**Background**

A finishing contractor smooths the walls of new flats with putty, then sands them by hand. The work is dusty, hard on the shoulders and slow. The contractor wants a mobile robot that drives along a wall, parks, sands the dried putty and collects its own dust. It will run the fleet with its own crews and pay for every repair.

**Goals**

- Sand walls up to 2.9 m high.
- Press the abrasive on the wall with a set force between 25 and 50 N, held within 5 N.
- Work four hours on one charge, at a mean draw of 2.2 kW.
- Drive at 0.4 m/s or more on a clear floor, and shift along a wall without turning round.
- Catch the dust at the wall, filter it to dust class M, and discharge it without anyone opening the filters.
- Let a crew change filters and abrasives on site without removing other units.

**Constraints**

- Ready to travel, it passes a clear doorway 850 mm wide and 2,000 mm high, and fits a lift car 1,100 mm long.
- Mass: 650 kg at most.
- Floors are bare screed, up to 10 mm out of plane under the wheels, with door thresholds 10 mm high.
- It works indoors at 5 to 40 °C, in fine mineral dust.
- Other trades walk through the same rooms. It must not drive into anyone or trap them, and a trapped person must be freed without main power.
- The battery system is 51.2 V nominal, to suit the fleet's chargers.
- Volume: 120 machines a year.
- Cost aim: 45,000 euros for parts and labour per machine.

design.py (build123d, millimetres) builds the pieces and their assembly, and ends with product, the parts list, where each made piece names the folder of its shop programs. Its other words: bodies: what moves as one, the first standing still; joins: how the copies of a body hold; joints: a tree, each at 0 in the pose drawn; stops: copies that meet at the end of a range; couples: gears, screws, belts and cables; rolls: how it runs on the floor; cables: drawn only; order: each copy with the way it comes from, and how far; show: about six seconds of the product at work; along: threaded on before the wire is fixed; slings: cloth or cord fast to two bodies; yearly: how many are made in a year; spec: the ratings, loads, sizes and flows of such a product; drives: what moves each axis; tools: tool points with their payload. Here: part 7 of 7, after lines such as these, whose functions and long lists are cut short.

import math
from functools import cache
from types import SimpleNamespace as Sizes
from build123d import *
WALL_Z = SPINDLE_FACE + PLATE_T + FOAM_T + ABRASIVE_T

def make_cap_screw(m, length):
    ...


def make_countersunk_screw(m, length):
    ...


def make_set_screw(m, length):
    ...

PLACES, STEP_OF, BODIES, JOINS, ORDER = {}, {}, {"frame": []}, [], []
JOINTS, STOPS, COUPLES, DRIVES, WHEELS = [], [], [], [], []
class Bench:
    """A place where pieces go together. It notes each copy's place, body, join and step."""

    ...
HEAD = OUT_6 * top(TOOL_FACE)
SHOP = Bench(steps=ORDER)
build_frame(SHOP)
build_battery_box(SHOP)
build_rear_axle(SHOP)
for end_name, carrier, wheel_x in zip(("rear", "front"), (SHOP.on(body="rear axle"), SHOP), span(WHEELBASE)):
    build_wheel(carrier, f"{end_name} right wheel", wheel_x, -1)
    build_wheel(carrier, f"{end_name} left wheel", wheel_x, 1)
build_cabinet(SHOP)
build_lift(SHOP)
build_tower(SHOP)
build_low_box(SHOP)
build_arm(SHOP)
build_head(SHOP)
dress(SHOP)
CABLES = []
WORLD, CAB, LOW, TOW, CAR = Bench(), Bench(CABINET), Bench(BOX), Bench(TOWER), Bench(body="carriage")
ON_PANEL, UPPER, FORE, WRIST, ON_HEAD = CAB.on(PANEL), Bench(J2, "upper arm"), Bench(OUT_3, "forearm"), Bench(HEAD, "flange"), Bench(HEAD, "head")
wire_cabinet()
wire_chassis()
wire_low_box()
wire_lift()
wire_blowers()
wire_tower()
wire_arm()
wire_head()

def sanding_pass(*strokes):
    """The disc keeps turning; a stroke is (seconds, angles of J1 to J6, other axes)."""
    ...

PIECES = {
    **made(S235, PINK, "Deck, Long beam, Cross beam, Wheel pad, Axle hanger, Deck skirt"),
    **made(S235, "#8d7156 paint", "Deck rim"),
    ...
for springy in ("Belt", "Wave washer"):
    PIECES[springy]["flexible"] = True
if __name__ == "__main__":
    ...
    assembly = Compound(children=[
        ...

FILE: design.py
        *[place * make_cap_screw(3, 10) for place in PLACES["Cap screw M3x10"]],  # Cap screw M3x10
        *[place * make_cap_screw(3, 12) for place in PLACES["Cap screw M3x12"]],  # Cap screw M3x12
        *[place * make_cap_screw(3, 16) for place in PLACES["Cap screw M3x16"]],  # Cap screw M3x16
        *[place * make_cap_screw(3, 25) for place in PLACES["Cap screw M3x25"]],  # Cap screw M3x25
        *[place * make_cap_screw(3, 35) for place in PLACES["Cap screw M3x35"]],  # Cap screw M3x35
        *[place * make_cap_screw(4, 12) for place in PLACES["Cap screw M4x12"]],  # Cap screw M4x12
        *[place * make_cap_screw(5, 8) for place in PLACES["Cap screw M5x8"]],  # Cap screw M5x8
        *[place * make_cap_screw(5, 16) for place in PLACES["Cap screw M5x16"]],  # Cap screw M5x16
        *[place * make_cap_screw(5, 18) for place in PLACES["Cap screw M5x18"]],  # Cap screw M5x18
        *[place * make_cap_screw(5, 20) for place in PLACES["Cap screw M5x20"]],  # Cap screw M5x20
        *[place * make_cap_screw(5, 35) for place in PLACES["Cap screw M5x35"]],  # Cap screw M5x35
        *[place * make_cap_screw(6, 10) for place in PLACES["Cap screw M6x10"]],  # Cap screw M6x10
        *[place * make_cap_screw(6, 14) for place in PLACES["Cap screw M6x14"]],  # Cap screw M6x14
        *[place * make_cap_screw(6, 16) for place in PLACES["Cap screw M6x16"]],  # Cap screw M6x16
        *[place * make_cap_screw(6, 20) for place in PLACES["Cap screw M6x20"]],  # Cap screw M6x20
        *[place * make_cap_screw(8, 14) for place in PLACES["Cap screw M8x14"]],  # Cap screw M8x14
        *[place * make_cap_screw(8, 20) for place in PLACES["Cap screw M8x20"]],  # Cap screw M8x20
        *[place * make_cap_screw(8, 25) for place in PLACES["Cap screw M8x25"]],  # Cap screw M8x25
        *[place * make_cap_screw(10, 25) for place in PLACES["Cap screw M10x25"]],  # Cap screw M10x25
        *[place * make_cap_screw(10, 30) for place in PLACES["Cap screw M10x30"]],  # Cap screw M10x30
        *[place * make_countersunk_screw(4, 12) for place in PLACES["Countersunk screw M4x12"]],  # Countersunk screw M4x12
        *[place * make_countersunk_screw(5, 12) for place in PLACES["Countersunk screw M5x12"]],  # Countersunk screw M5x12
        *[place * make_countersunk_screw(5, 16) for place in PLACES["Countersunk screw M5x16"]],  # Countersunk screw M5x16
        *[place * make_countersunk_screw(6, 16) for place in PLACES["Countersunk screw M6x16"]],  # Countersunk screw M6x16
        *[place * make_set_screw(3, 6) for place in PLACES["Set screw M3x6"]],  # Set screw M3x6
        *[place * make_set_screw(4, 16) for place in PLACES["Set screw M4x16"]],  # Set screw M4x16
        *[place * make_set_screw(5, 8) for place in PLACES["Set screw M5x8"]],  # Set screw M5x8
        *[place * make_set_screw(6, 8) for place in PLACES["Set screw M6x8"]],  # Set screw M6x8
    ])

product = {
    "name": "Putty sanding robot",
    "yearly": 120,
    "pieces": PIECES,
    "bodies": BODIES,
    "joins": JOINS,
    "joints": JOINTS,
    "stops": STOPS,
    "couples": COUPLES,
    "drives": DRIVES,
    "rolls": {"along": [1, 0, 0], "wheels": WHEELS},
    "tools": [{"on": "Abrasive disc-1", "at": Bench(HEAD).point(0, 0, WALL_Z), "payload_kg": 6}],  # 60 N on a ceiling, besides the head
    # The cable chain rolls link by link between tower and carriage
    "slings": [["Upper bellows-1", "mast", "carriage"], ["Lower bellows-1", "mast", "carriage"], ["Mast bellows-1", "frame", "mast"], ["Cable chain-1", "frame", "carriage"]],
    # Rails
    #   48 V, 150 A: both batteries (leads 10, 25 mm2) through the 160 A isolator, fuses and two contactors in series (leads 12, 35 mm2); the charging
    #     socket lies before the contactors. Sanding takes 102 A at most; the wheels' 132 A peak comes only with disc, blowers and lift at rest.
    #   24 V, 20 A: the converter, ahead of the contactors, for computer, router, safety controller, scanners, sensors, lamps, fans, the logic of drives
    #     and arm controller, and the release battery's charger; it feeds no power stage.
    #   25.6 V, 1.5 Ah: the release battery, for the brakes' release and the arm controller's logic; the amber button switches it on, so that it
    #     doesn't drain at rest. Its four-core lead is 6.
    #   24 V switched, 8 A: from the converter through the safety relay, for auger, gate, pulse valves and the float's regulator, which vents without it.
    #   12 V, 5 V and 3.3 V, 0.5 A: made on each joint's driver board.
    # Motors, each with its encoder and brake in the same cable. Every servo drive and the arm controller has plus and minus (leads 8, 10 mm2) and a
    # signal lead with field bus, two stop channels and 24 V.
    #   rear wheels, 2 x 11 A (33 peak): third servo drive in the cabinet, white cables 8; front wheels likewise from the drive in the low box.
    #   mast and carriage, 2 x 16 A (48 peak): second servo drive, cables 8, the carriage's in a hanging loop.
    #   disc, 20 A (60 peak): first servo drive, conduit 16 through the chain to the head's junction box, then cable 10; cores 2.5 mm2.
    #   J1 and J2, 24 A (35 peak), 44 V at full speed; J3, 16 A (27 peak), 37 V; J4 to J6, 7 A (13 peak), 33 V: a driver board in each joint,
    #     with a 30 A plug (60 A for a minute) for each phase, which also reads its two encoder rings and switches its brake.
    #     48 V, held to 30 A (one shoulder joint at rated torque and speed), CAN, RUN and RELEASE come
    #     from the arm controller by cable 12 through the chain to the base's plug, and from board to board by two 4 mm2 ETFE wires and a four-core lead.
    #     Each has a plug of its own, 10.2 x 5.2 at most, which passes the 12 mm wire tubes beside the wires that are in.
    #     The last board's onward signal socket takes the bus's 120 ohm end plug; like the other plugs it is not drawn
    #   blowers, 48 V, 2 x 11 A, a fuse and two 2.5 mm2 cores each; pulse valves, 24 V switched, 2 x 0.4 A, and the tower's fan, 24 V, two 0.5 mm2 cores each:
    #     relays on the terminal rail, conduit 14 to the tower's terminals, then cables 8 and 4.
    #   compressor, 4 A; auger, 4 A; gate, 1 A; the other three fans: relays on the terminal rail, cables 6, 5 and 4.
    # Inputs
    #   lidar and all three safety scanners: scans to the computer and field outputs to the safety controller, cables 7 and 4; aerials: router; head's range sensors,
    #   bumpers, float position and regulator: junction box; contact edges, pressure switch, control station, brake release, door buttons and meter:
    #   terminal rail, cables 3 and 4.
    # Guarding
    #   The pod's scanner, 650 over the floor, watches the front and the wall side; the rear one, 350 over it, the back;
    #   the one on the box's lid, 686 over it, the operator's side and the front. The arm controller keeps the arm off it. The roof's lidar navigates, and adds
    #   a field at head height on the operator's side. Arm, lift and disc run only while the fields are clear to 1.5 m beyond the head, and the head stays
    #   in the pod's view, from 45 degrees to the right round to 150 to the left. The auger and the gate run only while all three scanners' fields are clear.
    #   The chassis runs 500 mm/s only lengthwise, with 1.5 m clear ahead of the leading scanner; sideways, turning or near things it is held to 100 mm/s
    #   and stops within 7 of the edge's 12 mm. The carriage is held to the same on its way down, from 100 above the box's lid.
    # Stopping
    #   The stop button, the contact edges of deck, carriage and head and the fields go to the safety controller. At once it opens the safety relay and has
    #   all four servo drives and the arm controller brake (the arm stands in 0.05 s, the disc in 0.3). After 0.05 s RUN drops, which blocks each joint's
    #   bridge and shuts its brake in hardware; after 0.5 s both contactors drop, the other brakes close, and the disc's winding is shorted.
    # Freeing
    #   The brake release on the cabinet's front picks the wheels, a lift stage or one joint, and keeps the contactors open. While the amber button is held,
    #   the release relay gives that brake 24 V from the release battery (a joint's by RELEASE and RUN), whatever has tripped. Lift and joint windings stay shorted, so that a load creeps.
    "cables": CABLES,
    "order": ORDER,
    "show": [
        {"light": True, "seconds": 0.2},
        *sanding_pass(
            (0.3, (), {"float": 15}),
            (0.5, (-11.9, -13.3, 17.3, -4, 11.9, 10), {}),
            (0.5, (-27.5, -22.8, 27.8, -5, 27.5, 20), {}),
            (0.7, (-27.5, -19.7, 55.4, -35.7, 27.5, 20), {}),
            (0.5, (-11.9, -10.7, 45, -34.3, 11.9, 0), {}),
            (0.5, (0, 0.6, 29.7, -30.3, 0, -20), {}),
            (1.0, (0, 0, 0, 0, 0, 0), {"carriage": -180}),
            (0.7, (), {"roll": 300}),
            (1.3, (), {"carriage": 0, "mast": 230}),
            (0.3, (), {"float": -15}),
        ),
    ],
    # Mean watts at work: blowers 1,000, disc 500, arm 350, lift and wheels 120, compressor 60, controls 170
    "spec": {"grams": 550000, "volts": 51.2, "watts": 2200, "run_hours": 4},
}
